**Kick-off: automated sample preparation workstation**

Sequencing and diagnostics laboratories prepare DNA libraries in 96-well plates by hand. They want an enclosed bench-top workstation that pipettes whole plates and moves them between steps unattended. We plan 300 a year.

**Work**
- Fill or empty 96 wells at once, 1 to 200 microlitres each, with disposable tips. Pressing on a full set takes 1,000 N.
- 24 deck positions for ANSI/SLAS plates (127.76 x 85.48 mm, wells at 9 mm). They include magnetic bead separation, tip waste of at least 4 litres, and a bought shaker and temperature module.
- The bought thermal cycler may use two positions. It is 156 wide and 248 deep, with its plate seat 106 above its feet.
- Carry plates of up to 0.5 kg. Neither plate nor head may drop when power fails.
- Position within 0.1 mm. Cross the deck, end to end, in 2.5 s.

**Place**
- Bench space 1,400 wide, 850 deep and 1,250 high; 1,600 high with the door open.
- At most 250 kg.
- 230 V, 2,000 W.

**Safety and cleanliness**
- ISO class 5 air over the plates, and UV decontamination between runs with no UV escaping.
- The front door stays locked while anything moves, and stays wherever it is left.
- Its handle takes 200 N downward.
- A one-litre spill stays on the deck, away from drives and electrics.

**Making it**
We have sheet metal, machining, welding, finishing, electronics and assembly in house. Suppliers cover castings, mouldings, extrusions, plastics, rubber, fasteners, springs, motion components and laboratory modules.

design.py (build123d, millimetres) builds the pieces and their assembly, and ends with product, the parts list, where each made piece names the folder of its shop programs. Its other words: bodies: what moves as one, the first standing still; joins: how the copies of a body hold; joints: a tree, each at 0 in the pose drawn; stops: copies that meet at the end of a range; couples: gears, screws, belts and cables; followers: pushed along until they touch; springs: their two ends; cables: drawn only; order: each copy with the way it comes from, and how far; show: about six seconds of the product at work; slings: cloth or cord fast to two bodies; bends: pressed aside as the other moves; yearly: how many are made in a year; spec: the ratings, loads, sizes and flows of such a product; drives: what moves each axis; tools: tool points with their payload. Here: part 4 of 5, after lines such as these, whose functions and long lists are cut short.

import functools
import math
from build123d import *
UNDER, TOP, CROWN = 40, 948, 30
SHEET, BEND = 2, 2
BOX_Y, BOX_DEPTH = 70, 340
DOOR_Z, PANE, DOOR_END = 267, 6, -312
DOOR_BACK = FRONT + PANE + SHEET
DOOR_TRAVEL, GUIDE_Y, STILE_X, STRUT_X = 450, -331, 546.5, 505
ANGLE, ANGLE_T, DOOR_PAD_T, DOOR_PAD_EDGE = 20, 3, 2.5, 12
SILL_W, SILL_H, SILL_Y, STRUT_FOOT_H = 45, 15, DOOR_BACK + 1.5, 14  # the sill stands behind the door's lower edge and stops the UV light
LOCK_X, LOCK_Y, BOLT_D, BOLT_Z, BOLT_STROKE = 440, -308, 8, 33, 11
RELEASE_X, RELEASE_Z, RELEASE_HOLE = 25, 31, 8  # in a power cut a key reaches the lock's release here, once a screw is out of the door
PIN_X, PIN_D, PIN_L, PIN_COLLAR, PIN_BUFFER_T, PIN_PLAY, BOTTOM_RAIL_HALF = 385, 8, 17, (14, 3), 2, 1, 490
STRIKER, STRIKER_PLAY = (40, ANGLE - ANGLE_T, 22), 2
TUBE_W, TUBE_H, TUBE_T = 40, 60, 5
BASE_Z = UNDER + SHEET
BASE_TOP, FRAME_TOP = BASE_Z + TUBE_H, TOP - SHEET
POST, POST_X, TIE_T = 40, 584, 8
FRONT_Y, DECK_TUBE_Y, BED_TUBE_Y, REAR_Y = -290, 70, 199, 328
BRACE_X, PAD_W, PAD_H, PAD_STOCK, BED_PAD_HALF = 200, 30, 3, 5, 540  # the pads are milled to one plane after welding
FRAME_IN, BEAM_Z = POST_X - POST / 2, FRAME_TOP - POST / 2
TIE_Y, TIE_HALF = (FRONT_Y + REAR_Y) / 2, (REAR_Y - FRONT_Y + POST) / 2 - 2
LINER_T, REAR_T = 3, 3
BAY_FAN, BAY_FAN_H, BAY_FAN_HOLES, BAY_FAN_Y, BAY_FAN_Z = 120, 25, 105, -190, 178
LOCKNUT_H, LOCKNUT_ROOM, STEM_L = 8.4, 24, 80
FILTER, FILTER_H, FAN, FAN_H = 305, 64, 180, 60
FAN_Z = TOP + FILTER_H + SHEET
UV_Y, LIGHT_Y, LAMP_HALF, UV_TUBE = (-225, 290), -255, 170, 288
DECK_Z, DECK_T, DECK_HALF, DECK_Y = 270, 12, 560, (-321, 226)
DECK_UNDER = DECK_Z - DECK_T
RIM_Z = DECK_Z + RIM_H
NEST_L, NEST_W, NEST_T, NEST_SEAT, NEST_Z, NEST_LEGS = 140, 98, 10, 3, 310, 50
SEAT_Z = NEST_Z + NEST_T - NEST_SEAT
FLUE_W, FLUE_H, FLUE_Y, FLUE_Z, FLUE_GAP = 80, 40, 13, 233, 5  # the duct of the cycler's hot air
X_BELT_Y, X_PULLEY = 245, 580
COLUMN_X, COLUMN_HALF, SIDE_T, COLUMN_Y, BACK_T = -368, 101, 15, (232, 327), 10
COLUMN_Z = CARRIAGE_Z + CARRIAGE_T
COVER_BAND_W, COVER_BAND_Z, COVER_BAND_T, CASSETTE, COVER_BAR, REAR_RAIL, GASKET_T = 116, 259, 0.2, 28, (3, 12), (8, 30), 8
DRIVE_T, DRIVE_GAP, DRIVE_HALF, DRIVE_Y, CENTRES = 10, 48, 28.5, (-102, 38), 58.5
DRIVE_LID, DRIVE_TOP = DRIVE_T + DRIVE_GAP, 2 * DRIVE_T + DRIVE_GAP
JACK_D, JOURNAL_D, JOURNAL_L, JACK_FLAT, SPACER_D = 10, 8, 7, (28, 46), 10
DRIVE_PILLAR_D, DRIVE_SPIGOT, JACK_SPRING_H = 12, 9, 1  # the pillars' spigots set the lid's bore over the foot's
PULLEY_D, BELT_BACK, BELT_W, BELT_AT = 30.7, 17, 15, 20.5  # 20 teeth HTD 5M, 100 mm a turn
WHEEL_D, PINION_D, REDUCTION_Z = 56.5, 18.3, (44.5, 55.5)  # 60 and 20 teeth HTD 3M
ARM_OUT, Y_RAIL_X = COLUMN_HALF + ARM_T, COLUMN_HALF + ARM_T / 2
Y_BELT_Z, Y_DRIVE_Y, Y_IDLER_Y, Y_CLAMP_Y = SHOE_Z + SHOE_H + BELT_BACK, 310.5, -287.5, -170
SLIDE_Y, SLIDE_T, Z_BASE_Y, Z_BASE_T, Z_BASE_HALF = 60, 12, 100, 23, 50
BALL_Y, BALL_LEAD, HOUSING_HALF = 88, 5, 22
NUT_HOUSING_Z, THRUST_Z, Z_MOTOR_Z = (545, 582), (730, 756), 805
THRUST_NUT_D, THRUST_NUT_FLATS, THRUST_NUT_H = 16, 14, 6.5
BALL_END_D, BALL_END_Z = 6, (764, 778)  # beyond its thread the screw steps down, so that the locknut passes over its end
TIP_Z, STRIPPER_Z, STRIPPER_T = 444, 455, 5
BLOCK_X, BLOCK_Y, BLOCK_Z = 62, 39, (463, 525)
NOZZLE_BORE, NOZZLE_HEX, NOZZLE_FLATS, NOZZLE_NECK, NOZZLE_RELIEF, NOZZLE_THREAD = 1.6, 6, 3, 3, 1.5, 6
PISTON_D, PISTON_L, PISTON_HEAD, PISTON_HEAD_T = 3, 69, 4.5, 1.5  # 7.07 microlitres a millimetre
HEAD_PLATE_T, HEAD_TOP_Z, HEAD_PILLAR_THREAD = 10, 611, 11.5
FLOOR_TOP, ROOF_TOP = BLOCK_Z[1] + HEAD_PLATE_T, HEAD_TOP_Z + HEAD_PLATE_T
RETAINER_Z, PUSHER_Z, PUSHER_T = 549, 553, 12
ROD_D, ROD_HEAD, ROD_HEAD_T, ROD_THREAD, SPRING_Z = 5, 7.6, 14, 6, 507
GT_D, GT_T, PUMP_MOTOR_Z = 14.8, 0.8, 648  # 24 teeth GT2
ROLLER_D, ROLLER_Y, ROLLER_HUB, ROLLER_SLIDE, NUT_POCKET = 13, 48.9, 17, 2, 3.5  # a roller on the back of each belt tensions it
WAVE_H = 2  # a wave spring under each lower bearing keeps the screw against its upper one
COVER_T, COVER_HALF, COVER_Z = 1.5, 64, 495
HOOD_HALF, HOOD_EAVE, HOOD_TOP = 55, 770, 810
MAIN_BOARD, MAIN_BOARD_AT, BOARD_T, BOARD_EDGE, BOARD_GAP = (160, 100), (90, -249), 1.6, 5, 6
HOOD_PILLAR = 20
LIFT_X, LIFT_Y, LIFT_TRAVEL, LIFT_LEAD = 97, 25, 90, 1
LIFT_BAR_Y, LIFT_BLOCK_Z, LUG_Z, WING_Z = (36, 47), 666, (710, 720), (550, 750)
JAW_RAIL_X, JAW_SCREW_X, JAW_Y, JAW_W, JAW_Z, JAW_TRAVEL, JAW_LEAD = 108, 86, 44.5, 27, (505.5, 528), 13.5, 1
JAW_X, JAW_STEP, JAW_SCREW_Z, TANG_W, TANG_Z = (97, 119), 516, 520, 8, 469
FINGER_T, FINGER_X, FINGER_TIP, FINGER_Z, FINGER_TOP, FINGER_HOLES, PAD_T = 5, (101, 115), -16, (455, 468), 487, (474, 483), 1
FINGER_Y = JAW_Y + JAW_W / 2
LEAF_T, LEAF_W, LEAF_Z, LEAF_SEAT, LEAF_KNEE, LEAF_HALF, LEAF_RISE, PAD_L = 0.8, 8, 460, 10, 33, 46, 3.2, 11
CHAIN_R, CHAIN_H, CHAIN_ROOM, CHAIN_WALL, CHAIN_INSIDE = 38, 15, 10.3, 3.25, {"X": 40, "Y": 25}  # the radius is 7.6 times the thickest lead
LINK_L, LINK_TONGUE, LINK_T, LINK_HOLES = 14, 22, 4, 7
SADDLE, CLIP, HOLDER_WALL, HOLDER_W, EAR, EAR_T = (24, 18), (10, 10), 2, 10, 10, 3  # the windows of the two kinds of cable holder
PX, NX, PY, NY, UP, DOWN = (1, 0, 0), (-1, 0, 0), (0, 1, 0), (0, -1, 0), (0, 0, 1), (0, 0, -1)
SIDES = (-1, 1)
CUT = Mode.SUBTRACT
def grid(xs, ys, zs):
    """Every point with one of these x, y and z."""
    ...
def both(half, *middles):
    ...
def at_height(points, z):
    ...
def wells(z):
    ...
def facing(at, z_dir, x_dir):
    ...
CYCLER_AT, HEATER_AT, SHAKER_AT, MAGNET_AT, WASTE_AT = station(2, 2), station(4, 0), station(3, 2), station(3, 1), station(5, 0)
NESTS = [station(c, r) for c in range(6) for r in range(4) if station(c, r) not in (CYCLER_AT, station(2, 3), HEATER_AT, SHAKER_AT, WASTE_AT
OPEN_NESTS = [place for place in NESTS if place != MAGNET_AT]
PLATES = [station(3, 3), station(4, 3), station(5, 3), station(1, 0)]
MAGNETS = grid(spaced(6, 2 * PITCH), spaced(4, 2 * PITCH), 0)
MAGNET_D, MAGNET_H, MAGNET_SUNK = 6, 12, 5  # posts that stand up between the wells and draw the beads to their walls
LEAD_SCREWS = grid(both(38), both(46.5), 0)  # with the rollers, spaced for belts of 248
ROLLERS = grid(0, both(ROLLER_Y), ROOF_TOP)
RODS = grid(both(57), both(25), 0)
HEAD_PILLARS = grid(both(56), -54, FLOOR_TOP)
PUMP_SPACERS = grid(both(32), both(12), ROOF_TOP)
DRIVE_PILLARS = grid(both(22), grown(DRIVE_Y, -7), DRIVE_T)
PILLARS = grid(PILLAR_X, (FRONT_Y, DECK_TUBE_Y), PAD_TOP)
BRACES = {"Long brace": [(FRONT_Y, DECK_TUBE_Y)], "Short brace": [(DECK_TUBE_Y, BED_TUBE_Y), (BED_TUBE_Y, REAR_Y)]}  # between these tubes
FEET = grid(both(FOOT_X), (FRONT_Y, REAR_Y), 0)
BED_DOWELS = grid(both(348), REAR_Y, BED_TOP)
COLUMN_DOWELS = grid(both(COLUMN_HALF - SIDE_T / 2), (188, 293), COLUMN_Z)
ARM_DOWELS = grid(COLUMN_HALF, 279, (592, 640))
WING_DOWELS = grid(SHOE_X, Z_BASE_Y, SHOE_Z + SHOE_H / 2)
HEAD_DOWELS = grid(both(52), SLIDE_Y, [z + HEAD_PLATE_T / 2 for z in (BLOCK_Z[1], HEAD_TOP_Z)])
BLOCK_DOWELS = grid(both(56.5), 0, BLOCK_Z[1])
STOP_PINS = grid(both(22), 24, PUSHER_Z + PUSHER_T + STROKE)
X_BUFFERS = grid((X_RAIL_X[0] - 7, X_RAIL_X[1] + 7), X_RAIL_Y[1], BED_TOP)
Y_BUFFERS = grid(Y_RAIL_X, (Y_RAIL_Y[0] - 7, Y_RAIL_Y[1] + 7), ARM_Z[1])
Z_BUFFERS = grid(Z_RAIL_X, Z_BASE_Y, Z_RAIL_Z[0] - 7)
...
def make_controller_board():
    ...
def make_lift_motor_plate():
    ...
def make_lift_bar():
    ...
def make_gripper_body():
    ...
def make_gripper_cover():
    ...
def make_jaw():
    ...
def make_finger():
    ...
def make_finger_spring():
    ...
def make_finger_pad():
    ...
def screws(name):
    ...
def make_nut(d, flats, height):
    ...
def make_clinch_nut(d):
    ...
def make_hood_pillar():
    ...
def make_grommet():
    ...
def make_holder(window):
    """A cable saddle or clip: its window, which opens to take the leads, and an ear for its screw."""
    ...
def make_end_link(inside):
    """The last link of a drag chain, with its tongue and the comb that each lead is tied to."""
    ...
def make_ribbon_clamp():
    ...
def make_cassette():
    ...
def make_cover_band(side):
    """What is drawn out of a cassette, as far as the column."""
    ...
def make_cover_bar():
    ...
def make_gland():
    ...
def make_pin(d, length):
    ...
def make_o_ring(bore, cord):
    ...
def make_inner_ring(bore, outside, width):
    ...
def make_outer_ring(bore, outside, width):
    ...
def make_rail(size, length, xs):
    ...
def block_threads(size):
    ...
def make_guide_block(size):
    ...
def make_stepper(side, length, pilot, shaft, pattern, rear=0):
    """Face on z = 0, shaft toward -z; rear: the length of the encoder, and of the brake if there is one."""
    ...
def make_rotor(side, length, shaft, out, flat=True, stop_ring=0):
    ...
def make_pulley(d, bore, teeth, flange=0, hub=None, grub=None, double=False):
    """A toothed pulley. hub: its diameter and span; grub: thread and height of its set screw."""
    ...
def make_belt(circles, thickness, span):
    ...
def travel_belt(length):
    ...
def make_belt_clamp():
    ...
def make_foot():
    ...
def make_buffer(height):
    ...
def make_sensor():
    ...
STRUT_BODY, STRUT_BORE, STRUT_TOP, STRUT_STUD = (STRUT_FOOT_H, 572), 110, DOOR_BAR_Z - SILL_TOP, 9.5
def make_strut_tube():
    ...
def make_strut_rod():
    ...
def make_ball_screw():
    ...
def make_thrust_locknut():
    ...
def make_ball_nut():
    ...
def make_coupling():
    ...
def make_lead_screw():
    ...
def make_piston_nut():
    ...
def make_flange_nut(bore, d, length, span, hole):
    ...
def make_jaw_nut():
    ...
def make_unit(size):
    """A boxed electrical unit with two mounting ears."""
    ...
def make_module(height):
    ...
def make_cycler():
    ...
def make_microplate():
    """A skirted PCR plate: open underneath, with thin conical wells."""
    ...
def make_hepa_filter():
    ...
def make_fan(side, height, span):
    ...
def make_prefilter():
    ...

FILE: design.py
def make_lamp(tube):
    with BuildPart() as p:
        block(both(LAMP_HALF), both(11), (0, 2))
        block(both(LAMP_HALF - 15), both(11), (0, 12))
        if tube:
            for s in SIDES:
                block((s * (UV_TUBE / 2 - 3), s * (LAMP_HALF - 15)), both(10), (12, 33))
            holes(16.1, [(-UV_TUBE / 2, 0, 23)], PX, UV_TUBE)  # G5 sockets
        holes(4.5, grid(both(LAMP_HALF - 7), 0, 0), UP, 2)
    return p.part


def make_mains_inlet():
    with BuildPart() as p:
        slab("z", (0, 2), rect(both(16), both(41), 4))
        block(both(14), both(29), (-50, 3))
        slab("x", both(14), [(-29, -50), (29, -50), (8, -70), (-8, -70)])  # insulating boot over the terminals
        block(both(10), (-26, -1), (-14, 3), CUT)  # IEC 60320 C14
        block(both(8), (12, 25), (3, 7))
        holes(3.4, grid(0, both(36), 0), UP, 2)
    return p.part


def make_host_socket():
    with BuildPart() as p:
        slab("z", (0, 2), rect(both(13), both(23), 3))
        rounds(23.6, [(0, 0, 0)], DOWN, 30)
        block(both(6), both(5), (-12, 2), CUT)  # RJ45
        holes(3.4, grid(0, both(19), 0), UP, 2)
    return p.part


def make_stop_button():
    with BuildPart() as p:
        turned([(0, -40), (10, -40), (10, -12), (11, -12), (11, 0), (14, 0), (14, 4), (9, 4), (9, 12), (20, 12), (20, 22, 5), (0, 22)])
    return p.part


def make_door_switch():
    with BuildPart() as p:
        block(both(30), both(11), (0, BOLT_Z + 11))
        holes(BOLT_D + 0.1, [(0, -11, BOLT_Z)], PY, 20)
        holes(2.5, [(RELEASE_X, -11, RELEASE_Z)], PY, 5)  # its release, for a key of 2
        clear(SWITCH_SCREWS, datum=DOOR_SWITCH)
    return p.part


def make_door_bolt():
    with BuildPart() as p:
        rounds(BOLT_D, [(0, -3, BOLT_Z)], NY, 20)
        chamfer(p.edges().filter_by(GeomType.CIRCLE).sort_by(Axis.Y)[0], 1)
    return p.part


def make_door_magnet():
    width, depth, height = STRIKER
    rear = DOOR_BACK + ANGLE - GUIDE_Y
    with BuildPart() as p:
        block(both(width / 2), (rear - depth, rear), (0, height))
        holes(BOLT_D + 2 * STRIKER_PLAY, [(0, rear, height / 2)], NY, 12)
        holes(*STRIKER_THREADS)
    return p.part


def make_door_pin():
    (collar, low), r = PIN_COLLAR, PIN_D / 2
    with BuildPart() as p:
        turned([(0, -10), (3, -10), (3, 0), (collar / 2, 0), (collar / 2, low), (r, low), (r, low + PIN_L - 7), (1.5, low + PIN_L), (0, low + PIN_L)])
    return p.part


# Tapped holes of bought parts: thread, mouths, direction, depth
JAW_NUT_THREADS = 2, grid(both(4, JAW_SCREW_X), 0, JAW_STEP), UP, 6
STRIKER_THREADS = 4, grid(both(14), 0, 0), UP, 9
CASSETTE_THREADS = 4, grid(CASSETTE / 2, both(16), 0), NX, 8
LINK_THREADS = 3, grid(LINK_HOLES, both(LINK_HOLES), 0), UP, LINK_T
MODULE_THREADS = 4, grid(both(NEST_LEGS), 0, 0), UP, 10
HOOD_PILLAR_THREADS = 3, [(0, 0, HOOD_PILLAR)], DOWN, 7
CYCLER_THREADS = 4, grid(both(55), (-30, 170), 0), UP, 8
PUMP_THREADS, LIFT_THREADS, JAW_THREADS = (3, at_height(NEMA17, 0), UP, 5), (2.5, at_height(NEMA11, 0), UP, 5), (2, at_height(NEMA8, 0), UP, 3)

if __name__ == "__main__":
    def at(points, piece, datum=WORLD):
        return [datum * Pos(p) * piece for p in points]

    def each(places, piece):
        return [place * piece for place in places]

    def pressed(name, piece):
        return [place * piece for _, place in INSERTS[name][1]]

    turn = Rot(0, 0, 180)
    jack_bearings = [drive * Pos(0, 0, z) for drive in DRIVES for z in (DRIVE_T - JOURNAL_L, DRIVE_LID)]
    thrust_bearings = [HEAD * Pos(0, BALL_Y, THRUST_Z[0] + z) for z in (0, JOURNAL_L)]
    pump_bearings = [HEAD * Pos(x, y, z) for z in (FLOOR_TOP - 5, HEAD_TOP_Z) for x, y, _ in LEAD_SCREWS]
    piston_belt = make_belt([(0, 0, GT_D / 2), (*LEAD_SCREWS[0][:2], GT_D / 2), (*ROLLERS[0][:2], -ROLLER_D / 2 - GT_T), (*LEAD_SCREWS[2][:2], GT_D / 2)], GT_T, (0, 6))
    braces = {name: [(x, front + TUBE_W / 2, 0) for front, _ in spans for x in both(BRACE_X)] for name, spans in BRACES.items()}
    mini_block, mid_block = make_guide_block(9), make_guide_block(15)
    assembly = Compound(children=[
        *at([(-2 * POST_X, 0, 0), (0, 0, 0)], make_side_tube()),  # Side tube
        WORLD * make_front_tube(),  # Front tube-1
        WORLD * make_deck_tube(),  # Deck tube-1
        WORLD * make_bed_tube(),  # Bed tube-1
        WORLD * make_rear_tube(),  # Rear tube-1
        *at(braces["Long brace"], make_brace("Long brace")),  # Long brace
        *at(braces["Short brace"], make_brace("Short brace")),  # Short brace
        *at(PILLARS, make_pillar_pad()),  # Pillar pad
        WORLD * make_front_bed_pad(),  # Front bed pad-1
        WORLD * make_rear_bed_pad(),  # Rear bed pad-1
        *at(FEET, make_foot()),  # Levelling foot
        *at(at_height(FEET, BASE_Z - LOCKNUT_H), make_nut(10, 16, LOCKNUT_H)),  # Foot locknut
        *each([Pos(-POST_X, FRONT_Y, 0) * turn, Pos(POST_X, FRONT_Y, 0)], make_front_post()),  # Front post
        *each([Pos(-POST_X, REAR_Y, 0) * turn, Pos(POST_X, REAR_Y, 0)], make_rear_post()),  # Rear post
        *at([(0, FRONT_Y - REAR_Y, 0), (0, 0, 0)], make_top_beam()),  # Top beam
        *each([Pos(0, 2 * TIE_Y, 0) * turn, WORLD], make_side_tie()),  # Side tie
        *at([(LINER_T - 2 * FRAME_IN, 0, 0), (0, 0, 0)], make_liner()),  # Liner
        *each(BAFFLES, make_baffle()),  # Baffle
        WORLD * make_left_cheek(),  # Left cheek-1
        WORLD * make_right_cheek(),  # Right cheek-1
        WORLD * make_left_band(),  # Left band-1
        WORLD * make_right_band(),  # Right band-1
        WORLD * make_apron(),  # Lower panel-1
        WORLD * make_floor(),  # Floor-1
        WORLD * make_rear_panel(),  # Rear panel-1
        WORLD * make_rear_rail(),  # Rear rail-1
        WORLD * make_roof(),  # Roof-1
        WORLD * make_filter_box(),  # Filter box-1
        Pos(0, BOX_Y, TOP) * make_hepa_filter(),  # HEPA filter-1
        *each(under(FILTER_SCREWS, FILTER_SCREWS.grip), sleeve(8, 4.3, FILTER_H)),  # Filter spacer
        WORLD * make_fan_plate(),  # Fan plate-1
        Pos(0, BOX_Y, FAN_Z) * make_fan(FAN, FAN_H, 152),  # Fan-1
        Pos(0, BOX_Y, FAN_Z + FAN_H) * make_prefilter(),  # Prefilter-1
        *each(LAMPS[:2], make_lamp(True)),  # UV batten
        *each([lamp * Pos(-UV_TUBE / 2, 0, 23) * Rot(0, 90, 0) for lamp in LAMPS[:2]], make_pin(16, UV_TUBE)),  # UV tube
        LAMPS[2] * make_lamp(False),  # Light bar-1
        WORLD * make_tray(),  # Electrical tray-1
        WORLD * make_drawer("Left drawer"),  # Left drawer-1
        WORLD * make_drawer("Middle drawer"),  # Middle drawer-1
        BAY_FAN_PLACE * make_fan(BAY_FAN, BAY_FAN_H, BAY_FAN_HOLES),  # Bay fan-1
        *each([place * Rot(180, 0, 0) for place in under(BAY_FAN_SCREWS, BAY_FAN_SCREWS.grip)], make_nut(4, 7, 5)),  # Fan nut
        *each(UNITS["Cycler supply"][1], make_unit(UNITS["Cycler supply"][0])),  # Cycler supply
        *each(UNITS["Motor supply"][1], make_unit(UNITS["Motor supply"][0])),  # Motor supply
        *each(UNITS["Low-voltage supply"][1], make_unit(UNITS["Low-voltage supply"][0])),  # Low-voltage supply
        *each(UNITS["Stepper drive"][1], make_unit(UNITS["Stepper drive"][0])),  # Stepper drive
        *each(UNITS["Safety relay"][1], make_unit(UNITS["Safety relay"][0])),  # Safety relay
        *each(UNITS["Contactor"][1], make_unit(UNITS["Contactor"][0])),  # Contactor
        *each(UNITS["Lamp ballast"][1], make_unit(UNITS["Lamp ballast"][0])),  # Lamp ballast
        *each(UNITS["Mains terminals"][1], make_unit(UNITS["Mains terminals"][0])),  # Mains terminals
        *pressed("Clinch nut M3", make_clinch_nut(3)),  # Clinch nut M3
        *pressed("Clinch nut M4", make_clinch_nut(4)),  # Clinch nut M4
        *pressed("Standoff", sleeve(4.2, 3, SHEET + BOARD_GAP)),  # Standoff
        *pressed("Stud", make_pin(STUD_D, 10)),  # Stud
        *each([*LUGS.values(), *under(EARTH_SCREW, 1)], sleeve(9, 4.3, 1)),  # Earth lug
        *each([lug * Pos(0, 0, 1) for lug in LUGS.values()] + [stud * Pos(0, 0, SHEET + 2) for stud in LAMP_STUDS] + [CLIP_STUD * Pos(0, 0, SHEET + EAR_T)], make_nut(4, 7, 5)),  # Stud nut
        *each([place for _, place in GROMMETS], make_grommet()),  # Grommet
        *each([facing((*hole, DECK_UNDER), DOWN, PX) for hole in CABLE_HOLES.values()], make_gland()),  # Cable gland
        *each([place for _, places in SADDLES.values() for place in places], make_holder(SADDLE)),  # Cable saddle
        *each([place for _, places in CLIPS.values() for place in places] + [ROOF_CLIP], make_holder(CLIP)),  # Cable clip
        *each(LINKS[:2], make_end_link(CHAIN_INSIDE["X"])),  # X chain end
        *each(LINKS[2:], make_end_link(CHAIN_INSIDE["Y"])),  # Y chain end
        *each(RIBBON_CLAMPS, make_ribbon_clamp()),  # Flat cable clamp
        MAIN_BOARD_PLACE * make_controller_board(),  # Controller board-1
        HEAD_BOARD_PLACE * make_head_board(),  # Head board-1
        WORLD * make_inlet_panel(),  # Inlet panel-1
        INLET * make_mains_inlet(),  # Mains inlet-1
        HOST * make_host_socket(),  # Host socket-1
        STOP * make_stop_button(),  # Stop button-1
        STOP * Pos(0, 0, -SHEET - 5) * sleeve(28, 22, 5),  # Stop button ring-1
        WORLD * make_pane(),  # Door pane-1
        WORLD * make_door_frame(),  # Door frame-1
        WORLD * make_left_stile(),  # Left stile-1
        WORLD * make_right_stile(),  # Right stile-1
        WORLD * make_door_bar(),  # Door bar-1
        WORLD * make_bottom_rail(),  # Bottom rail-1
        *each(under(HANDLE_SCREWS, HANDLE_SCREWS.grip), sleeve(9, 5.3, PANE)),  # Handle spacer
        HANDLE * make_handle(),  # Handle-1
        *each(DOOR_RAILS, make_rail(*DOOR_RAIL)),  # Door rail
        *each(DOOR_BLOCKS, mini_block),  # Door block
        *each(DOOR_PADS, make_door_pad()),  # Door pad
        WORLD * make_door_sill(),  # Door sill-1
        *each(STRUTS + PIN_FEET, make_strut_foot()),  # Strut foot
        *each([foot * Pos(0, 0, STRUT_FOOT_H) for foot in PIN_FEET], make_door_pin()),  # Door pin
        *each([foot * Pos(0, 0, STRUT_FOOT_H + PIN_COLLAR[1]) for foot in PIN_FEET], sleeve(PIN_COLLAR[0], PIN_D, PIN_BUFFER_T)),  # Door buffer
        *each(STRUTS, make_strut_tube()),  # Gas spring tube
        *each(STRUTS, make_strut_rod()),  # Gas spring rod
        *each([strut * Pos(0, 0, STRUT_TOP + ANGLE_T) for strut in STRUTS], make_nut(6, 10, 5.2)),  # Strut nut
        DOOR_SWITCH * make_door_switch(),  # Door switch-1
        DOOR_SWITCH * make_door_bolt(),  # Door bolt-1
        STRIKER_PLACE * make_door_magnet(),  # Door magnet-1
        *at(PILLARS, make_deck_pillar()),  # Deck pillar
        WORLD * make_deck(),  # Deck-1
        WORLD * make_splash_strip(),  # Splash strip-1
        *at([(x, y, NEST_Z) for x, y in OPEN_NESTS], make_nest()),  # Nest
        *at([(x + s * NEST_LEGS, y, DECK_Z) for x, y in NESTS for s in SIDES], make_nest_leg()),  # Nest leg
        Pos(*MAGNET_AT, NEST_Z) * make_magnet_nest(),  # Magnet nest-1
        *at(MAGNETS, make_pin(MAGNET_D, MAGNET_H), Pos(*MAGNET_AT, SEAT_Z - MAGNET_SUNK)),  # Magnet
        *at([(x, y, SEAT_Z) for x, y in PLATES], make_microplate()),  # Microplate
        MODULES[0] * make_module(81),  # Temperature module-1
        MODULES[1] * make_module(56),  # Shaker-1
        WORLD * make_cradle(),  # Cycler cradle-1
        CYCLER * make_cycler(),  # Thermal cycler-1
        WORLD * make_cycler_gasket(),  # Cycler gasket-1
        WORLD * make_cycler_duct(),  # Cycler duct-1
        *each(under(FLUE_SCREWS, FLUE_SCREWS.grip), sleeve(9, 4.3, FLUE_GAP)),  # Duct spacer
        WORLD * make_waste_well(),  # Waste well-1
        WORLD * make_waste_well_back(),  # Waste well back-1
        WORLD * make_waste_bin(),  # Waste bin-1
        WORLD * make_waste_bin_back(),  # Waste bin back-1
        WORLD * make_exhaust_duct(),  # Exhaust duct-1
        WORLD * make_bed(),  # X bed-1
        *at(at_height(BED_DOWELS, BASE_TOP - TUBE_T), make_pin(6, 20)),  # Bed dowel
        *each(X_RAILS, make_rail(*X_RAIL)),  # X rail
        *each(X_BLOCKS, make_guide_block(20)),  # X block
        X_DRIVE * make_x_drive_foot(),  # X drive foot-1
        Y_DRIVE * make_y_drive_foot(),  # Y drive foot-1
        *each(DRIVES, make_drive_lid()),  # Drive lid
        *each([drive * Pos(p) for drive in DRIVES for p in DRIVE_PILLARS], make_drive_pillar()),  # Drive pillar
        *each(DRIVES, make_jack_shaft()),  # Jack shaft
        *each(jack_bearings, make_inner_ring(8, 22, 7)),  # Jack bearing inner
        *each(jack_bearings, make_outer_ring(8, 22, 7)),  # Jack bearing outer
        *each([drive * Pos(0, 0, DRIVE_LID + JOURNAL_L) for drive in DRIVES], sleeve(21.8, 17.2, JACK_SPRING_H)),  # Jack spring
        *each(DRIVES, make_pulley(PULLEY_D, JACK_D, (12, 29), 36, (22, 30, 37), (4, 33.5))),  # Travel pulley
        *each(DRIVES, make_pulley(WHEEL_D, JACK_D, REDUCTION_Z, 0, (22, 37.5, 44.5), (4, 41))),  # Reduction wheel
        *each(MOTORS, make_pulley(PINION_D, 8, [z - DRIVE_TOP for z in REDUCTION_Z], 23, (18, -11.5, -3.5), (4, -7.5))),  # Reduction pinion
        *each(DRIVES, make_belt([(0, 0, WHEEL_D / 2), (0, -CENTRES, PINION_D / 2)], 1.2, both(4.5, sum(REDUCTION_Z) / 2))),  # Reduction belt
        *each(MOTORS, make_stepper(57, 54, 38.1, 8, None, 16)),  # Travel motor
        *each(MOTORS, make_rotor(57, 54, 8, 24)),  # Travel rotor
        X_IDLER * make_x_idler_plate(),  # X idler plate-1
        Y_IDLER * make_y_idler_plate(),  # Y idler plate-1
        *each([idler * Pos(0, 0, DRIVE_T) for idler in (X_IDLER, Y_IDLER)], sleeve(12, 5.2, IDLER_HUB)),  # Idler hub
        Y_IDLER * Pos(0, 0, DRIVE_T + IDLER_HUB) * make_nut(5, 8, 6.2),  # Axle nut-1
        *each(BELT_DOWELS, make_pin(6, 20)),  # Belt dowel
        *each([X_IDLER, Y_IDLER], make_pulley(PULLEY_D, 12.1, (12, 29), 36)),  # Idler pulley
        X_IDLER * travel_belt(2 * X_PULLEY),  # X belt-1
        Y_DRIVE * travel_belt(Y_DRIVE_Y - Y_IDLER_Y),  # Y belt-1
        *each(CLAMPS, make_belt_clamp()),  # Belt clamp
        *each([Pos(p) for p in X_BUFFERS] + [COLUMN * Pos(p) for p in Y_BUFFERS] + [HEAD * facing(p, NY, PX) for p in Z_BUFFERS], make_buffer(20)),  # Buffer
        HEAD * facing(TOP_BUFFER, DOWN, PX) * make_buffer(8),  # Top buffer-1
        *each([place for key, (_, place) in SENSORS.items() if key not in ("plate", "bin")], make_sensor()),  # Home sensor
        SENSORS["plate"][1] * make_sensor(),  # Plate sensor-1
        SENSORS["bin"][1] * make_sensor(),  # Bin sensor-1
        *each([place for key in "xy" for place in under(SENSOR_SCREWS[key], SENSOR_SCREWS[key].grip)], sleeve(5, 2.7, SENSOR_RISE)),  # Sensor spacer
        COLUMN * make_x_carriage(),  # X carriage-1
        COLUMN * make_belt_block(),  # Belt block-1
        *at([(SIDE_T - 2 * COLUMN_HALF, 0, 0), (0, 0, 0)], make_column_side(), COLUMN),  # Column side
        COLUMN * make_column_back(),  # Column back-1
        COLUMN * make_column_web(),  # Column web-1
        COLUMN * make_column_shelf(),  # Column shelf-1
        COLUMN * make_column_gasket(),  # Column gasket-1
        COLUMN * make_harness_mast(),  # Harness mast-1
        *each(CASSETTES, make_cassette()),  # Cover cassette
        WORLD * make_cover_band(-1),  # Left cover band-1
        WORLD * make_cover_band(1),  # Right cover band-1
        *each(COVER_BARS, make_cover_bar()),  # Cover bar
        *at(at_height(COLUMN_DOWELS, COLUMN_Z - 10), make_pin(6, 20), COLUMN),  # Column dowel

        COLUMN * make_x_chain_bracket(),  # X chain bracket-1
        COLUMN * make_left_beam(),  # Left beam-1
        COLUMN * make_right_beam(),  # Right beam-1
        *each([COLUMN * facing((s * (x - 12), y, z), (s, 0, 0), UP) for s in SIDES for x, y, z in ARM_DOWELS], make_pin(8, 24)),  # Arm dowel
        COLUMN * make_arm_nose(),  # Arm nose-1
        COLUMN * make_trough(),  # Chain trough-1
        *each(Y_RAILS, make_rail(*Y_RAIL)),  # Y rail
        *each(Y_BLOCKS, mid_block),  # Y block
        *at([(0, 0, 0), (2 * Y_RAIL_X, 0, 0)], make_shoe(), COLUMN),  # Carriage shoe
        HEAD * make_z_base(),  # Z base-1
        *each([HEAD * facing((x, y - 10, z), PY, PX) for x, y, z in WING_DOWELS], make_pin(6, 20)),  # Wing dowel
        *each(Z_RAILS, make_rail(*Z_RAIL)),  # Z rail
        *each(Z_BLOCKS, mid_block),  # Z block
        HEAD * make_thrust_block(),  # Thrust block-1
        HEAD * make_thrust_cap(),  # Thrust cap-1
        *each(thrust_bearings, make_inner_ring(8, 22, 7)),  # Thrust bearing inner
        *each(thrust_bearings, make_outer_ring(8, 22, 7)),  # Thrust bearing outer
        HEAD * Pos(0, BALL_Y, THRUST_Z[0] + 2 * JOURNAL_L) * make_thrust_spacer(),  # Thrust spacer-1
        THRUST_NUT * make_thrust_locknut(),  # Thrust locknut-1
        HEAD * Pos(0, BALL_Y, 0) * make_ball_screw(),  # Ball screw-1
        HEAD * Pos(0, BALL_Y, NUT_HOUSING_Z[1]) * make_ball_nut(),  # Ball nut-1
        Z_MOTOR * make_coupling(),  # Coupling-1
        HEAD * make_z_motor_plate(),  # Z motor plate-1
        Z_MOTOR * make_stepper(57, 62, 38.1, 8, None, 56),  # Z motor-1
        Z_MOTOR * make_rotor(57, 62, 8, 24),  # Z rotor-1
        HEAD * make_y_chain_bracket(),  # Y chain bracket-1
        HEAD * make_nut_housing(),  # Nut housing-1
        HEAD * make_z_slide(),  # Z slide-1
        *each([HEAD * facing((x, y - 8, z), PY, PX) for x, y, z in HEAD_DOWELS], make_pin(5, 16)),  # Head dowel
        HEAD * make_cylinder_block(),  # Cylinder block-1
        *at(at_height(BLOCK_DOWELS, BLOCK_Z[1] - 6), make_pin(4, 12), HEAD),  # Block dowel
        *at(wells(TIP_Z), make_nozzle(), HEAD),  # Nozzle
        *at(wells(BLOCK_Z[0] + 0.65), make_o_ring(3, 1), HEAD),  # Nozzle seal
        *at(wells(BLOCK_Z[1] - 1.15), make_o_ring(2.9, 1.5), HEAD),  # Piston seal
        *at(wells(PUSHER_Z - PISTON_L), make_piston(), HEAD),  # Piston
        HEAD * make_seal_plate(),  # Seal plate-1
        HEAD * make_retainer(),  # Piston retainer-1
        HEAD * make_piston_plate(),  # Piston plate-1
        HEAD * make_stripper(),  # Stripper plate-1
        *at(at_height(RODS, STRIPPER_Z + STRIPPER_T), make_stripper_rod(), HEAD),  # Stripper rod
        *at(at_height(RODS, SPRING_Z), make_stripper_spring(), HEAD),  # Stripper spring
        *at(LEAD_SCREWS, make_lead_screw(), HEAD),  # Piston screw
        *at(at_height(LEAD_SCREWS, PUSHER_Z + PUSHER_T), make_piston_nut(), HEAD),  # Piston nut
        *each(pump_bearings, make_inner_ring(5, 16, 5)),  # Head bearing inner
        *each(pump_bearings, make_outer_ring(5, 16, 5)),  # Head bearing outer
        *at(at_height(LEAD_SCREWS, FLOOR_TOP - 5 - WAVE_H), sleeve(15.8, 12.7, WAVE_H), HEAD),  # Wave spring
        *at(HEAD_PILLARS, make_head_pillar(), HEAD),  # Head pillar
        HEAD * make_head_top(),  # Head top-1
        *at(STOP_PINS, make_pin(5, 20), HEAD),  # Stop pin
        *each(PUMP_PULLEYS, make_pulley(GT_D, 5, (1, 8), 19, (13, 9, 16), (3, 12.5))),  # Screw pulley
        PUMP_MOTOR * make_pulley(GT_D, 5, (-25, -11), 19, (13, -10, -3), (3, -6.5), True),  # Double pulley-1
        *each([HEAD * Pos(0, 0, ROOF_TOP + 2.5), HEAD * Pos(0, 0, ROOF_TOP + 9.5) * turn], piston_belt),  # Piston belt
        *at(ROLLERS, sleeve(8, 4.2, ROLLER_HUB), HEAD),  # Roller hub
        *at(at_height(ROLLERS, ROOF_TOP + 1.5), sleeve(ROLLER_D, 8.1, ROLLER_HUB - 2), HEAD),  # Belt roller
        *each([HEAD * facing(p, DOWN, PY) for p in at_height(ROLLERS, HEAD_TOP_Z + NUT_POCKET)], make_nut(4, 7, 3.2)),  # Roller nut
        *at(PUMP_SPACERS, sleeve(6, 3.2, PUMP_MOTOR_Z - SHEET - ROOF_TOP), HEAD),  # Bracket spacer
        HEAD * make_motor_bracket(),  # Motor bracket-1
        PUMP_MOTOR * make_stepper(42, 60, 22, 5, PUMP_THREADS, 20),  # Piston motor-1
        PUMP_MOTOR * make_rotor(42, 60, 5, 24),  # Piston rotor-1
        HEAD * make_head_cover(),  # Head cover-1
        *each(under(COVER_STAY, COVER_STAY.grip), sleeve(6, 3.2, SLIDE_Y - BLOCK_Y)),  # Cover spacer
        HOOD_PILLAR_PLACE * make_hood_pillar(),  # Hood pillar-1
        HEAD * make_hood(),  # Head hood-1
        *at([(COVER_T - 2 * HOOD_HALF, 0, 0), (0, 0, 0)], make_hood_side(), HEAD),  # Hood side
        *each(LIFT_RAILS, make_rail(*LIFT_RAIL)),  # Lift rail
        *each(LIFT_BLOCKS, make_guide_block(12)),  # Lift block
        HEAD * make_lift_motor_plate(),  # Lift motor plate-1
        LIFT_MOTOR * make_stepper(28, 45, 22, 6, LIFT_THREADS),  # Lift motor-1
        LIFT_MOTOR * make_rotor(28, 45, 6, 144, False, 8.5),  # Lift screw-1
        HEAD * Pos(LIFT_X, LIFT_Y, LUG_Z[1]) * make_flange_nut(6, 9, 14, 15, 2.9),  # Lift nut-1
        HEAD * make_lift_bar(),  # Lift bar-1
        HEAD * make_gripper_body(),  # Gripper body-1
        HEAD * make_gripper_cover(),  # Gripper cover-1
        *each(JAW_RAILS, make_rail(*JAW_RAIL)),  # Jaw rail
        *each(JAW_BLOCKS, mini_block),  # Jaw block
        JAW_MOTOR * make_stepper(20, 38, 15, 4, JAW_THREADS),  # Jaw motor-1
        JAW_MOTOR * make_rotor(20, 38, 4, 122, False),  # Jaw screw-1
        *each(JAWS, make_jaw_nut()),  # Jaw nut
        *each(JAWS, make_jaw()),  # Jaw
        *at(grid(0, (-FINGER_Y - FINGER_T, FINGER_Y), 0), make_finger(), HEAD),  # Finger
        *each(LEAVES, make_finger_spring()),  # Finger spring
        *each([leaf * Pos(x, LEAF_RISE + LEAF_T, 0) for leaf in LEAVES for x in both(LEAF_HALF - PAD_L / 2)], make_finger_pad()),  # Finger pad
        *screws("Button screw M3x4"),  # Button screw M3x4
        *screws("Button screw M3x5"),  # Button screw M3x5
        *screws("Button screw M3x6"),  # Button screw M3x6
        *screws("Button screw M3x8"),  # Button screw M3x8
        *screws("Button screw M3x10"),  # Button screw M3x10
        *screws("Button screw M4x6"),  # Button screw M4x6
        *screws("Button screw M4x8"),  # Button screw M4x8
        *screws("Button screw M4x10"),  # Button screw M4x10
        *screws("Button screw M4x35"),  # Button screw M4x35
        *screws("Cap screw M2x6"),  # Cap screw M2x6
        *screws("Cap screw M2x14"),  # Cap screw M2x14
        *screws("Cap screw M2.5x10"),  # Cap screw M2.5x10
        *screws("Cap screw M2.5x25"),  # Cap screw M2.5x25
        *screws("Cap screw M3x5"),  # Cap screw M3x5
        *screws("Cap screw M3x6"),  # Cap screw M3x6
        *screws("Cap screw M3x8"),  # Cap screw M3x8
        *screws("Cap screw M3x10"),  # Cap screw M3x10
        *screws("Cap screw M3x12"),  # Cap screw M3x12
        *screws("Cap screw M3x14"),  # Cap screw M3x14
        *screws("Cap screw M3x25"),  # Cap screw M3x25
        *screws("Cap screw M3x30"),  # Cap screw M3x30
        *screws("Cap screw M3x35"),  # Cap screw M3x35
        *screws("Cap screw M4x12"),  # Cap screw M4x12
        *screws("Cap screw M4x14"),  # Cap screw M4x14
        *screws("Cap screw M4x16"),  # Cap screw M4x16
        *screws("Cap screw M4x20"),  # Cap screw M4x20
        *screws("Cap screw M4x25"),  # Cap screw M4x25
        *screws("Cap screw M4x30"),  # Cap screw M4x30
        *screws("Cap screw M4x40"),  # Cap screw M4x40
        *screws("Cap screw M4x70"),  # Cap screw M4x70
        *screws("Cap screw M4x80"),  # Cap screw M4x80
        *screws("Cap screw M5x16"),  # Cap screw M5x16
        *screws("Cap screw M5x20"),  # Cap screw M5x20
        *screws("Cap screw M5x25"),  # Cap screw M5x25
        *screws("Cap screw M5x30"),  # Cap screw M5x30
        *screws("Cap screw M5x35"),  # Cap screw M5x35
        *screws("Cap screw M5x65"),  # Cap screw M5x65
        *screws("Cap screw M6x16"),  # Cap screw M6x16
        *screws("Cap screw M6x30"),  # Cap screw M6x30
        *screws("Cap screw M8x20"),  # Cap screw M8x20
        *screws("Cap screw M8x25"),  # Cap screw M8x25
        *screws("Countersunk screw M4x16"),  # Countersunk screw M4x16
        *screws("Countersunk screw M4x55"),  # Countersunk screw M4x55
        *screws("Countersunk screw M8x70"),  # Countersunk screw M8x70
        *screws("Set screw M3x4"),  # Set screw M3x4
        *screws("Set screw M4x5"),  # Set screw M4x5
        *screws("Set screw M4x6"),  # Set screw M4x6
        *screws("Set screw M4x8"),  # Set screw M4x8
    ])


# ---------------------------------------------------------------- the product
ALU, ALU_SHEET, STEEL_SHEET, STAINLESS = "aluminium 6061-T6", "aluminium 5052-H32", "steel DC01", "stainless steel 304"
GREY, SLATE, BLACK = "#cdcfce paint", "#55575a paint", "#1b1b1c paint"
BRIGHT, BLACK_ANODISED = "aluminium", "#1b1b1c anodised aluminium"
MADE = {
    ("mild steel S235", "dark grey paint"): ["Side tube", "Front tube", "Deck tube", "Bed tube", "Rear tube", "Long brace", "Short brace", "Pillar pad", "Front bed pad", "Rear bed pad"],
    ("aluminium 6063-T6", BRIGHT): ["Front post", "Rear post", "Top beam", "Side tie", "Handle", "Cycler duct"],
    ("aluminium 6063-T6", BLACK_ANODISED): ["Left stile", "Right stile", "Door bar", "Bottom rail", "Door sill", "Rear rail"],
    (ALU_SHEET, GREY): ["Left cheek", "Right cheek", "Left band", "Right band", "Roof"],
    (STEEL_SHEET, GREY): ["Lower panel", "Filter box", "Inlet panel"],
    (STEEL_SHEET, BLACK): ["X chain bracket", "Y chain bracket", "Door pad"],
    ("galvanised steel DX51D", "zinc steel"): ["Fan plate", "Electrical tray", "Cycler cradle", "Motor bracket"],
    (ALU_SHEET, SLATE): ["Rear panel", "Liner"],
    (ALU_SHEET, BRIGHT): ["Floor", "Left drawer", "Middle drawer", "Baffle"],
    (ALU_SHEET, BLACK): ["Door frame", "Chain trough", "Column shelf", "Harness mast", "Head cover", "Head hood", "Hood side", "Gripper cover"],
    ("acrylic", "#66696c clear"): ["Door pane"],
    (STAINLESS, "stainless steel"): ["Waste bin", "Waste bin back", "Waste well", "Waste well back", "Splash strip", "Exhaust duct", "Stripper plate", "Finger", "Piston", "Stripper spring"],
    ("stainless spring steel 301", "stainless steel"): ["Finger spring"],
    ("stainless steel 303", "stainless steel"): ["Nozzle", "Stripper rod", "Jack shaft", "Thrust spacer"],
    (ALU, BRIGHT): ["Deck", "Deck pillar", "Nest", "Nest leg", "Magnet nest", "Strut foot", "X bed", "X drive foot", "Drive lid", "Drive pillar", "X idler plate", "Belt block",
                    "Piston retainer", "Piston plate", "Head pillar"],
    (ALU, BLACK_ANODISED): ["Y drive foot", "Y idler plate", "X carriage", "Column side", "Column back", "Column web", "Left beam", "Right beam", "Arm nose", "Carriage shoe", "Z base", "Thrust block", "Thrust cap",
                   "Z motor plate", "Nut housing", "Z slide", "Cylinder block", "Seal plate", "Head top", "Lift motor plate", "Lift bar", "Gripper body", "Jaw"],
    ("silicone", "black rubber"): ["Finger pad", "Cycler gasket", "Column gasket"],
    ("FR4", "green plastic"): ["Controller board", "Head board"],
}


def threads(d, mouths, way, depth, male=False, pitch=None):
    return [{"male": male, "d": d, "pitch": pitch or METRIC[d][0], "from": list(p), "to": list(Vector(p) + Vector(way) * depth)} for p in mouths]


def bought(name, material=None, finish=None, grams=None, tapped=None, **more):
    facts = {"bought": name, "material": material, "finish": finish, "grams": grams, "threads": tapped, **more}
    return {key: value for key, value in facts.items() if value is not None}


def pulley_thread(d, z, bore, hub):
    return threads(d, [(hub / 2, 0, z)], NX, (hub - bore) / 2)


def guide(name, size, rail, block, rail_grams, block_grams):
    return {rail: bought(name, "steel", "stainless steel", rail_grams), block: bought(name, "steel", "stainless steel", block_grams, threads(*block_threads(size)))}


TRAVEL_MOTOR = "closed-loop stepper motor NEMA 23, 1.2 N m, 4 A, 4000-count encoder"
Z_DRIVE = "closed-loop stepper motor NEMA 23, 1.5 N m, 4 A, 4000-count encoder, spring-applied brake 24 V"
PISTON_MOTOR = "stepper motor NEMA 17, 0.65 N m, 1.5 A, with encoder"
LIFT_DRIVE = "stepper motor NEMA 11, 0.12 N m, 0.7 A, with lead screw 6 x 1, stop ring and brass nut"
JAW_DRIVE = "stepper motor NEMA 8, 38 long, 0.04 N m, 0.6 A, with right- and left-hand lead screw 4 x 1 and two nuts"
GAS_SPRING = "friction gas spring 18/8, stroke 460, 40 N with 25 N of friction, stays in any position"
IDLER = "idler pulley 20 teeth HTD 5M on two sealed ball bearings"
ROLLER = "plain idler 13 x 15 on two ball bearings, bore 4"
STOP_BUTTON = "emergency stop button 22 mm with mushroom of 40, two NC contacts 24 V"
DOOR_LOCK = "coded safety switch with solenoid guard lock, two channels, 24 V 7 W, locked by its spring, opened by its solenoid or by a 2 mm key from the front"
UV_LAMP = "UV-C batten with T5 tube 16 W"
ROLL_COVER = "roll-up way cover 116 wide, 920 drawn out: spring cassette, band of PTFE-coated glass cloth and end bar"
THRUST = "angular-contact ball bearing 708, 8 x 22 x 7"
BALL_SCREW, PISTON_SCREW = "ball screw 12 x 5, C5, with flanged nut", "ball screw 8 x 2, C5, with flanged nut"
PIECES = {name: {"folder": name.lower().replace(" ", "_"), "material": material, "finish": finish} for (material, finish), names in MADE.items() for name in names}
PIECES["Finger spring"]["flexible"] = True
PIECES["Nozzle"]["threads"] = threads(4, [(0, 0, BLOCK_Z[0] - TIP_Z + NOZZLE_THREAD)], DOWN, NOZZLE_THREAD - 1.5, True)
PIECES["Cylinder block"]["threads"] = threads(4, wells(BLOCK_Z[0]), UP, NOZZLE_THREAD + 1.5)
PIECES["Deck"]["threads"] = threads(GLAND_D, [(*hole, DECK_UNDER) for hole in CABLE_HOLES.values()], UP, RIM_Z - DECK_UNDER, False, GLAND_PITCH)

PIECES |= {s.name: bought(f"{STANDARD[s.kind]} M{s.d:g}x{s.length:g}") for s in FASTENERS}
PIECES[LEAF_SCREWS.name] |= {"material": "stainless steel", "finish": "stainless steel"}  # A2, like the fingers in which they end
PIECES |= {
    "Levelling foot": bought("levelling foot 40, stem M10 x 80, rubber sole", "steel", "#414141 plastic", 150, threads(10, [(0, 0, 24 + STEM_L)], DOWN, STEM_L, True)),
    "Foot locknut": bought("ISO4032 M10"), "Strut nut": bought("ISO4032 M6"),
    "Stud nut": bought("ISO10511 M4"), "Fan nut": bought("ISO10511 M4"), "Axle nut": bought("ISO7040 M5"), "Roller nut": bought("ISO4032 M4"),
    "Clinch nut M3": bought("CLINCH M3"), "Clinch nut M4": bought("CLINCH M4"), "Standoff": bought("STANDOFF M3x8"), "Stud": bought("STUD M4x10"),
    "Grommet": bought("push-in membrane grommet for a hole of 18", "rubber", "black rubber"), "Cable gland": bought("GLAND M16"),
    **{f"{name} dowel": bought("ISO2338 6x20") for name in ("Belt", "Bed", "Column", "Wing")},
    "Block dowel": bought("ISO2338 4x12"), "Arm dowel": bought("ISO2338 8x24"), "Head dowel": bought("ISO2338 5x16"), "Stop pin": bought("ISO2338 5x20"), "Magnet": bought("MAGNET 6x12"),
    "Nozzle seal": bought("ORING 3x1", "rubber FKM"), "Piston seal": bought("ORING 2.9x1.5", "rubber FKM"),
    "Jack bearing inner": bought("BEARING 608"), "Jack bearing outer": bought("BEARING 608"), "Head bearing inner": bought("BEARING 625"), "Head bearing outer": bought("BEARING 625"),
    "Thrust bearing inner": bought(THRUST, "steel", "steel", 4), "Thrust bearing outer": bought(THRUST, "steel", "steel", 8),
    "Wave spring": bought("wave spring 15.8 x 12.7 for a bore of 16, 4 high when free, 60 N at 2", "stainless steel", "stainless steel", 0.5),
    "Jack spring": bought("wave washer 21.8 x 17.2 for a bore of 22, 2.4 high when free, 50 N at 1", "stainless steel", "stainless steel", 0.3),
    "HEPA filter": bought("HEPA filter H14, 305 x 305 x 64, with gasket", "aluminium", "white plastic", 1800),  # 64 with its foam gasket squeezed by a third, which the spacers set
    "Fan": bought("fan 180 x 60, 24 V 30 W, with tacho", "plastic", "black plastic", 1100),
    "Bay fan": bought("fan 120 x 25, 24 V 6 W", "plastic", "black plastic", 190),
    "Prefilter": bought("prefilter G4 in a 180 mm fan frame", "plastic", "grey plastic", 110),
    "UV batten": bought(UV_LAMP, "aluminium", "white paint", 150), "UV tube": bought(UV_LAMP, "glass", "clear", 30),
    "Light bar": bought("LED light bar 24 V 8 W", "aluminium", "white plastic", 120),
    "Cycler supply": bought("power and control unit of the thermal cycler, 230 V 1200 W, with an enable input for the lid", "steel", "light grey paint", 4500),
    "Motor supply": bought("power supply 230 V to 48 V 350 W", "aluminium", "aluminium", 900),
    "Low-voltage supply": bought("power supply 230 V to 24 V 200 W", "aluminium", "aluminium", 600),
    "Stepper drive": bought("closed-loop stepper drive 48 V 7 A peak, RS-485, with 24 V logic supply, two-channel safe torque off and brake output", "aluminium", "black paint", 280),
    "Safety relay": bought("safety relay with a stop and a guard circuit, two channels each, 24 V, eight contacts 250 V 6 A", "plastic", "yellow plastic", 550),
    "Contactor": bought("contactor with mirror contact, two poles 250 V 16 A, 24 V coil", "plastic", "grey plastic", 350),
    "Lamp ballast": bought("electronic ballast 230 V, 2 x 16 W, with enable input", "steel", "white paint", 150),
    "Mains terminals": bought("covered terminal block L, N, PE, 250 V 16 A", "plastic", "grey plastic", 150),
    **{name: bought(f"screw-on cable {kind}, window {w} x {h}, UV-stable nylon", "plastic", "black plastic") for name, kind, (w, h) in (("Cable saddle", "saddle", SADDLE), ("Cable clip", "clip", CLIP))},
    **{f"{axis} chain end": bought(f"end link with threaded inserts and tie comb, of a drag chain {inside} x {CHAIN_ROOM}, radius {CHAIN_R}", "plastic", "black plastic", None, threads(*LINK_THREADS))
       for axis, inside in CHAIN_INSIDE.items()},
    "Flat cable clamp": bought("clamp for a flat cable 10 x 2", "aluminium", "aluminium"),
    "Cover cassette": bought(ROLL_COVER, "aluminium", "aluminium", 170, threads(*CASSETTE_THREADS)), "Cover bar": bought(ROLL_COVER, "aluminium", "aluminium"),
    **{f"{side} cover band": bought(ROLL_COVER, "fabric", "black cloth") for side in ("Left", "Right")},
    "Earth lug": bought("ring terminal M4 with toothed face", "brass", "brass"),
    **{name: bought("spacer " + size, "aluminium", "aluminium") for name, size in
       {"Bracket spacer": "6 x 3.2 x 25", "Filter spacer": "8 x 4.3 x 64", "Handle spacer": "9 x 5.3 x 6", "Sensor spacer": "5 x 2.7 x 15", "Duct spacer": "9 x 4.3 x 5", "Cover spacer": "6 x 3.2 x 21"}.items()},
    "Hood pillar": bought("hexagon spacer M3 x 20, male and female", "brass", "nickel", 4, threads(*HOOD_PILLAR_THREADS) + threads(3, [(0, 0, -6)], UP, 6, True)),
    "Mains inlet": bought("IEC C14 inlet with two-pole switch, fuse T10A, filter and insulating boot, 250 V", "plastic", "black plastic", 130),
    "Host socket": bought("RJ45 panel feed-through", "plastic", "black plastic", 20),  # carries RS-485 to the host's adapter
    "Stop button": bought(STOP_BUTTON, "plastic", "red plastic", 35, threads(22, [(0, 0, 0)], DOWN, 12, True, 1.5)),
    "Stop button ring": bought(STOP_BUTTON, "plastic", "black plastic", None, threads(22, [(0, 0, 0)], UP, 5, False, 1.5)),
    "Door switch": bought(DOOR_LOCK, "plastic", "red plastic", 160), "Door bolt": bought(DOOR_LOCK, "stainless steel", "stainless steel", 8),
    "Door magnet": bought("coded striker for a locking bolt of 8, holds 1000 N", "aluminium", "black paint", 40, threads(*STRIKER_THREADS)),
    "Door pin": bought("tapered locating pin 8 x 17 with collar and M6 stud", "stainless steel", "stainless steel", 11, threads(6, [(0, 0, -10)], UP, 10, True)),
    "Door buffer": bought("urethane washer 14 x 8 x 2, 90 Shore A", "rubber", "black rubber"),
    "Gas spring tube": bought(GAS_SPRING, "steel", "black paint", 420, threads(6, [(0, 0, 4)], UP, 10, True)),
    "Gas spring rod": bought(GAS_SPRING, "steel", "chrome", 210, threads(6, [(0, 0, STRUT_TOP + STRUT_STUD)], DOWN, STRUT_STUD, True)),
    "Microplate": bought("96-well skirted PCR microplate, ANSI/SLAS", "PP", "white plastic", 25, prop=True),
    "Temperature module": bought("Peltier temperature module 4 to 90 C, 24 V 120 W, RS-485, with thermistor and thermal cut-out", "aluminium", "aluminium", 1900, threads(*MODULE_THREADS)),
    "Shaker": bought("orbital microplate shaker 24 V 35 W, RS-485", "aluminium", "light grey paint", 1500, threads(*MODULE_THREADS)),
    "Thermal cycler": bought("on-deck thermal cycler 4 to 99 C, 96 wells, sliding heated lid, with thermal cut-out", "aluminium", "white paint", 7400, threads(*CYCLER_THREADS)),
    **guide("linear guide HGH20, 1046 long, sealed blocks", 20, "X rail", "X block", 2310, 300),
    **guide("linear guide HGH15, 518 long, sealed blocks", 15, "Y rail", "Y block", 750, 180),
    **guide("linear guide HGH15, 350 long, sealed blocks", 15, "Z rail", "Z block", 500, 180),
    **guide("linear guide MGN12H, 145 long", 12, "Lift rail", "Lift block", 94, 54),
    **guide("linear guide MGN9C, 120 long", 9, "Jaw rail", "Jaw block", 45, 16),
    **guide("linear guide MGN9C, 620 long", 9, "Door rail", "Door block", 235, 16),
    "Travel motor": bought(TRAVEL_MOTOR, "steel", "black paint", 700), "Travel rotor": bought(TRAVEL_MOTOR, "steel", "steel", 190),
    "Z motor": bought(Z_DRIVE, "steel", "black paint", 1250), "Z rotor": bought(Z_DRIVE, "steel", "steel", 230),
    "Piston motor": bought(PISTON_MOTOR, "steel", "black paint", 440, threads(*PUMP_THREADS)), "Piston rotor": bought(PISTON_MOTOR, "steel", "steel", 110),
    "Lift motor": bought(LIFT_DRIVE, "steel", "black paint", 130, threads(*LIFT_THREADS)), "Lift screw": bought(LIFT_DRIVE, "steel", "stainless steel", 65), "Lift nut": bought(LIFT_DRIVE, "brass", "brass", 9),
    "Jaw motor": bought(JAW_DRIVE, "steel", "black paint", 65, threads(*JAW_THREADS)), "Jaw screw": bought(JAW_DRIVE, "steel", "stainless steel", 25),
    "Jaw nut": bought(JAW_DRIVE, "brass", "brass", 9, threads(*JAW_NUT_THREADS)),
    "Travel pulley": bought("timing pulley 20 teeth HTD 5M, bore 10", "aluminium", "aluminium", 40, pulley_thread(4, 33.5, JACK_D, 22)),
    "Reduction wheel": bought("timing pulley 60 teeth HTD 3M, bore 10", "aluminium", "aluminium", 75, pulley_thread(4, 41, JACK_D, 22)),
    "Reduction pinion": bought("timing pulley 20 teeth HTD 3M, bore 8", "aluminium", "aluminium", 12, pulley_thread(4, -7.5, 8, 18)),
    "Screw pulley": bought("timing pulley 24 teeth GT2, bore 5", "aluminium", "aluminium", 7, pulley_thread(3, 12.5, 5, 13)),
    "Double pulley": bought("double timing pulley 24 teeth GT2, bore 5", "aluminium", "aluminium", 9, pulley_thread(3, -6.5, 5, 13)),
    "Idler hub": bought(IDLER, "steel", "steel", 14), "Idler pulley": bought(IDLER, "aluminium", "aluminium", 35),
    "Roller hub": bought(ROLLER, "steel", "steel", 5), "Belt roller": bought(ROLLER, "aluminium", "aluminium", 4),
    "Reduction belt": bought("timing belt 243-3M-9", "rubber", "black rubber"), "Piston belt": bought("timing belt GT2 x 6, 248 long", "rubber", "black rubber"),
    "X belt": bought("open-ended timing belt HTD 5M x 15, 2420 long, polyurethane with steel cords", "rubber", "black rubber"),
    "Y belt": bought("open-ended timing belt HTD 5M x 15, 1300 long, polyurethane with steel cords", "rubber", "black rubber"),
    "Belt clamp": bought("toothed clamp plate for HTD 5M x 15, 42 long", "aluminium", "aluminium", 14),
    "Buffer": bought("steel stop post 12 x 20 with urethane sleeve and M5 stud", "steel", "black rubber", 12, threads(5, [(0, 0, -8)], UP, 8, True)),
    "Top buffer": bought("urethane buffer 12 x 8 with M5 stud", "steel", "black rubber", 4, threads(5, [(0, 0, -8)], UP, 8, True)),
    "Home sensor": bought("convergent reflective photo sensor, 2 to 10 mm, 24 V, with lead", "plastic", "black plastic", 3),
    "Plate sensor": bought("photo sensor with background suppression at 75 mm, 24 V, with lead", "plastic", "black plastic", 3),
    "Bin sensor": bought("sealed inductive sensor, factor 1 on all metals, sensing 5 mm from its side, 24 V, with lead", "plastic", "black plastic", 3),
    "Ball screw": bought(BALL_SCREW, "steel", "steel", 275, threads(8, [(0, 0, BALL_END_Z[0])], DOWN, 11, True, 1)), "Ball nut": bought(BALL_SCREW, "steel", "steel", 150),
    "Thrust locknut": bought("bearing locknut M8 x 1, 14 across flats, with brass locking pad", "steel", "steel", 7,
                             threads(8, [(0, 0, 0)], UP, THRUST_NUT_H, False, 1) + pulley_thread(3, THRUST_NUT_H / 2, 8, THRUST_NUT_D)),
    "Coupling": bought("bellows coupling 25 x 30, bores 6 and 8", "aluminium", "aluminium", 32, pulley_thread(4, -34, BALL_END_D, 25) + pulley_thread(4, -18, 8, 25)),
    "Piston screw": bought(PISTON_SCREW, "steel", "steel", 31), "Piston nut": bought(PISTON_SCREW, "steel", "steel", 21),
}


def n(name, *numbers):
    """Copies of a piece, by their numbers."""
    return [f"{name}-{k}" for k in numbers or [1]]


def all_of(name, count):
    return n(name, *range(1, count + 1))


def one(*names):
    return [f"{name}-1" for name in names]


def bearing(name, *numbers):
    return n(name + " inner", *numbers) + n(name + " outer", *numbers)


def drive_case(k):
    return n("Drive lid", k) + n("Drive pillar", *range(4 * k - 3, 4 * k + 1)) + n("Jack bearing outer", 2 * k - 1, 2 * k) + n("Jack spring", k) + n("Travel motor", k) + n("Reduction belt", k) + n("Idler hub", k)


def inserts(sheet):
    """The name, copy and place of all that is pressed into a sheet."""
    return [(name, f"{name}-{k}", place) for name, (_, copies) in INSERTS.items() for k, (owner, place) in enumerate(copies, 1) if owner == sheet]


def numbered(name, holders):
    """The copies of a cable holder, by what they are screwed to."""
    owners = [key for key, (_, places) in holders.items() for _ in places]
    return {key: [f"{name}-{k}" for k, owner in enumerate(owners, 1) if owner == key] for key in holders}


CHANNELS = len(wells(0))
SADDLE_COPIES, CLIP_COPIES = numbered("Cable saddle", SADDLES), numbered("Cable clip", CLIPS)
LINK = dict(zip(CHAIN_ENDS, all_of("X chain end", 2) + all_of("Y chain end", 2)))
SENSOR = {key: f"Home sensor-{k}" for k, key in enumerate(SENSORS, 1)} | {"plate": "Plate sensor-1", "bin": "Bin sensor-1"}
GROMMET = {owner: [f"Grommet-{k}" for k, (other, _) in enumerate(GROMMETS, 1) if other == owner] for owner, _ in GROMMETS}

BODIES = {
    "frame": one("Front tube"),
    "door": one("Door pane", "Door frame", "Left stile", "Right stile", "Door bar", "Bottom rail", "Handle", "Door magnet") + all_of("Door rail", 2) + all_of("Gas spring rod", 2) + all_of("Strut nut", 2)
    + all_of("Handle spacer", 4),
    "bolt": one("Door bolt"),
    "column": one("X carriage", "Belt block", "Column back", "Column web", "X chain bracket", "Left beam", "Right beam", "Arm nose", "Chain trough", "Y drive foot", "Y idler plate", "Y belt", "Axle nut")
    + all_of("X block", 4) + all_of("Column side", 2) + all_of("Arm dowel", 4) + all_of("Belt dowel", 4) + all_of("Y rail", 2) + n("Buffer", 3, 4) + drive_case(2)
    + n("Belt clamp", 1, 2) + all_of("Column dowel", 4) + one("Column shelf", "Column gasket", "Harness mast") + all_of("Cover bar", 2) + n("Sensor spacer", 3, 4),
    "carriage": one("Z base", "Thrust block", "Thrust cap", "Z motor plate", "Z motor", "Y chain bracket", "Top buffer") + all_of("Y block", 4) + all_of("Carriage shoe", 2) + all_of("Z rail", 2)
    + all_of("Thrust bearing outer", 2) + n("Belt clamp", 3, 4) + n("Buffer", 5) + all_of("Wing dowel", 2) + n("Flat cable clamp", 1),
    "z screw": one("Ball screw", "Thrust spacer", "Thrust locknut", "Coupling", "Z rotor") + all_of("Thrust bearing inner", 2),
    "head": one("Z slide", "Nut housing", "Ball nut", "Cylinder block", "Seal plate", "Head top", "Motor bracket", "Piston motor", "Head board", "Head cover", "Head hood", "Lift rail", "Lift motor plate", "Lift motor")
    + all_of("Hood side", 2) + all_of("Z block", 4) + all_of("Head dowel", 4) + all_of("Stop pin", 2) + all_of("Nozzle", CHANNELS) + all_of("Nozzle seal", CHANNELS) + all_of("Piston seal", CHANNELS) + all_of("Stripper spring", 4)
    + all_of("Head bearing outer", 8) + all_of("Head pillar", 2) + all_of("Piston belt", 2) + all_of("Bracket spacer", 4) + all_of("Block dowel", 2) + GROMMET["Hood side-2"]
    + all_of("Wave spring", 4) + all_of("Roller hub", 2) + all_of("Roller nut", 2) + one("Cover spacer", "Hood pillar") + n("Flat cable clamp", 2)
    + [copy for _, copy, _ in inserts("Motor bracket") + inserts("Head cover")],
    "pistons": one("Piston plate", "Piston retainer") + all_of("Piston", CHANNELS) + all_of("Piston nut", 4),
    "stripper": one("Stripper plate") + all_of("Stripper rod", 4),
    "piston rotor": one("Piston rotor", "Double pulley"),
    **{body: n("Piston screw", k) + n("Screw pulley", k) + n("Head bearing inner", k, k + 4) for k, body in enumerate(PUMP_BODIES, 1)},
    **{body: n("Belt roller", k) for k, body in enumerate(ROLLER_BODIES, 1)},
    "gripper": one("Lift block", "Lift bar", "Lift nut", "Gripper body", "Gripper cover", "Jaw rail", "Jaw motor"),
    "lift screw": one("Lift screw"), "jaw screw": one("Jaw screw"),
    **{body: n("Jaw", k) + n("Jaw block", k) + n("Jaw nut", k) + n("Finger", k) + n("Finger spring", k) + n("Finger pad", 2 * k - 1, 2 * k) for k, body in enumerate(JAW_BODIES, 1)},
}
for k, axis in enumerate("xy", 1):
    BODIES[f"{axis} jack"] = n("Jack shaft", k) + n("Travel pulley", k) + n("Reduction wheel", k) + n("Jack bearing inner", 2 * k - 1, 2 * k)
    BODIES[f"{axis} rotor"] = n("Travel rotor", k) + n("Reduction pinion", k)
    BODIES[f"{axis} idler"] = n("Idler pulley", k)
for pattern in FASTENERS:
    for body, copies in zip(pattern.bodies, pattern.copies):
        BODIES[body] += copies
for key, (body, _) in SENSORS.items():
    BODIES[body].append(SENSOR[key])
for key, (body, _, _) in CHAIN_ENDS.items():
    BODIES[body].append(LINK[key])
for holders, copies in ((SADDLES, SADDLE_COPIES), (CLIPS, CLIP_COPIES)):
    for key, (body, _) in holders.items():
        BODIES[body] += copies[key]

# Set screws, nozzles, stop posts and all screws on the moving bodies go in with threadlocker.
JOINS = [
    *[[tube, side, "weld"] for tube in one("Front tube", "Deck tube", "Bed tube", "Rear tube") for side in all_of("Side tube", 2)],  # MIG fillets
    *[[brace, tube, "weld"] for braces, tubes in ((n("Long brace", 1, 2), one("Front tube", "Deck tube")), (n("Short brace", 1, 2), one("Deck tube", "Bed tube")), (n("Short brace", 3, 4), one("Bed tube", "Rear tube")))
      for brace in braces for tube in tubes],
    *[[f"Pillar pad-{k}", "Front tube-1" if y == FRONT_Y else "Deck tube-1", "weld"] for k, (_, y, _) in enumerate(PILLARS, 1)],
    ["Front bed pad-1", "Bed tube-1", "weld"], ["Rear bed pad-1", "Rear tube-1", "weld"],  # stitched on both sides in turn
    ["Waste bin-1", "Waste bin back-1", "weld"], ["Waste well-1", "Waste well back-1", "weld"],  # TIG, watertight
    ["Left band-1", "Left cheek-1", "weld"], ["Right band-1", "Right cheek-1", "weld"],  # laser seams, dressed flush
    *[[side, "Head hood-1", "weld"] for side in all_of("Hood side", 2)],  # laser seams
    ["Door pane-1", "Door frame-1", "glue"],  # elastic acrylic tape
    *[[angle, "Door frame-1", "glue"] for angle in one("Left stile", "Right stile", "Door bar", "Bottom rail")],  # methacrylate adhesive, in a fixture: the front stays unmarked
    *[[f"Door buffer-{k}", f"Door pin-{k}", "glue"] for k in (1, 2)],
    *[[magnet, "Magnet nest-1", "glue"] for magnet in all_of("Magnet", len(MAGNETS))],
    *[[band, f"{end}-{k}", "glue"] for k, band in enumerate(one("Left cover band", "Right cover band"), 1) for end in ("Cover cassette", "Cover bar")],  # bonded to its roller and its bar, as sold
    ["Waste bin back-1", "Waste well back-1", "rests"],
    *[[f"Microplate-{k}", f"Nest-{OPEN_NESTS.index(place) + 1}", "rests"] for k, place in enumerate(PLATES, 1)],
    *[[copy, f"{sheet}-1", "press"] for sheet in CLINCHED | EARTHS for _, copy, _ in inserts(sheet)],  # the sheet flows into their undercuts
    *[[copy, owner, "press"] for owner, copies in GROMMET.items() for copy in copies],
    *[[dowel, "Left beam-1", "press"] for dowel in all_of("Belt dowel", 4)], *[[dowel, "Cylinder block-1", "press"] for dowel in all_of("Block dowel", 2)],
    *[[f"Arm dowel-{k}", f"Column side-{(k + 1) // 2}", "press"] for k in range(1, 5)],
    *[[dowel, base, "press"] for dowel in all_of("Bed dowel", 2) for base in one("Rear bed pad", "Rear tube")], *[[dowel, "X carriage-1", "press"] for dowel in all_of("Column dowel", 4)],
    *[[f"Wing dowel-{k}", f"Carriage shoe-{k}", "press"] for k in (1, 2)],
    *[[dowel, "Z slide-1", "press"] for dowel in all_of("Head dowel", 4)], *[[pin, "Head top-1", "press"] for pin in all_of("Stop pin", 2)],
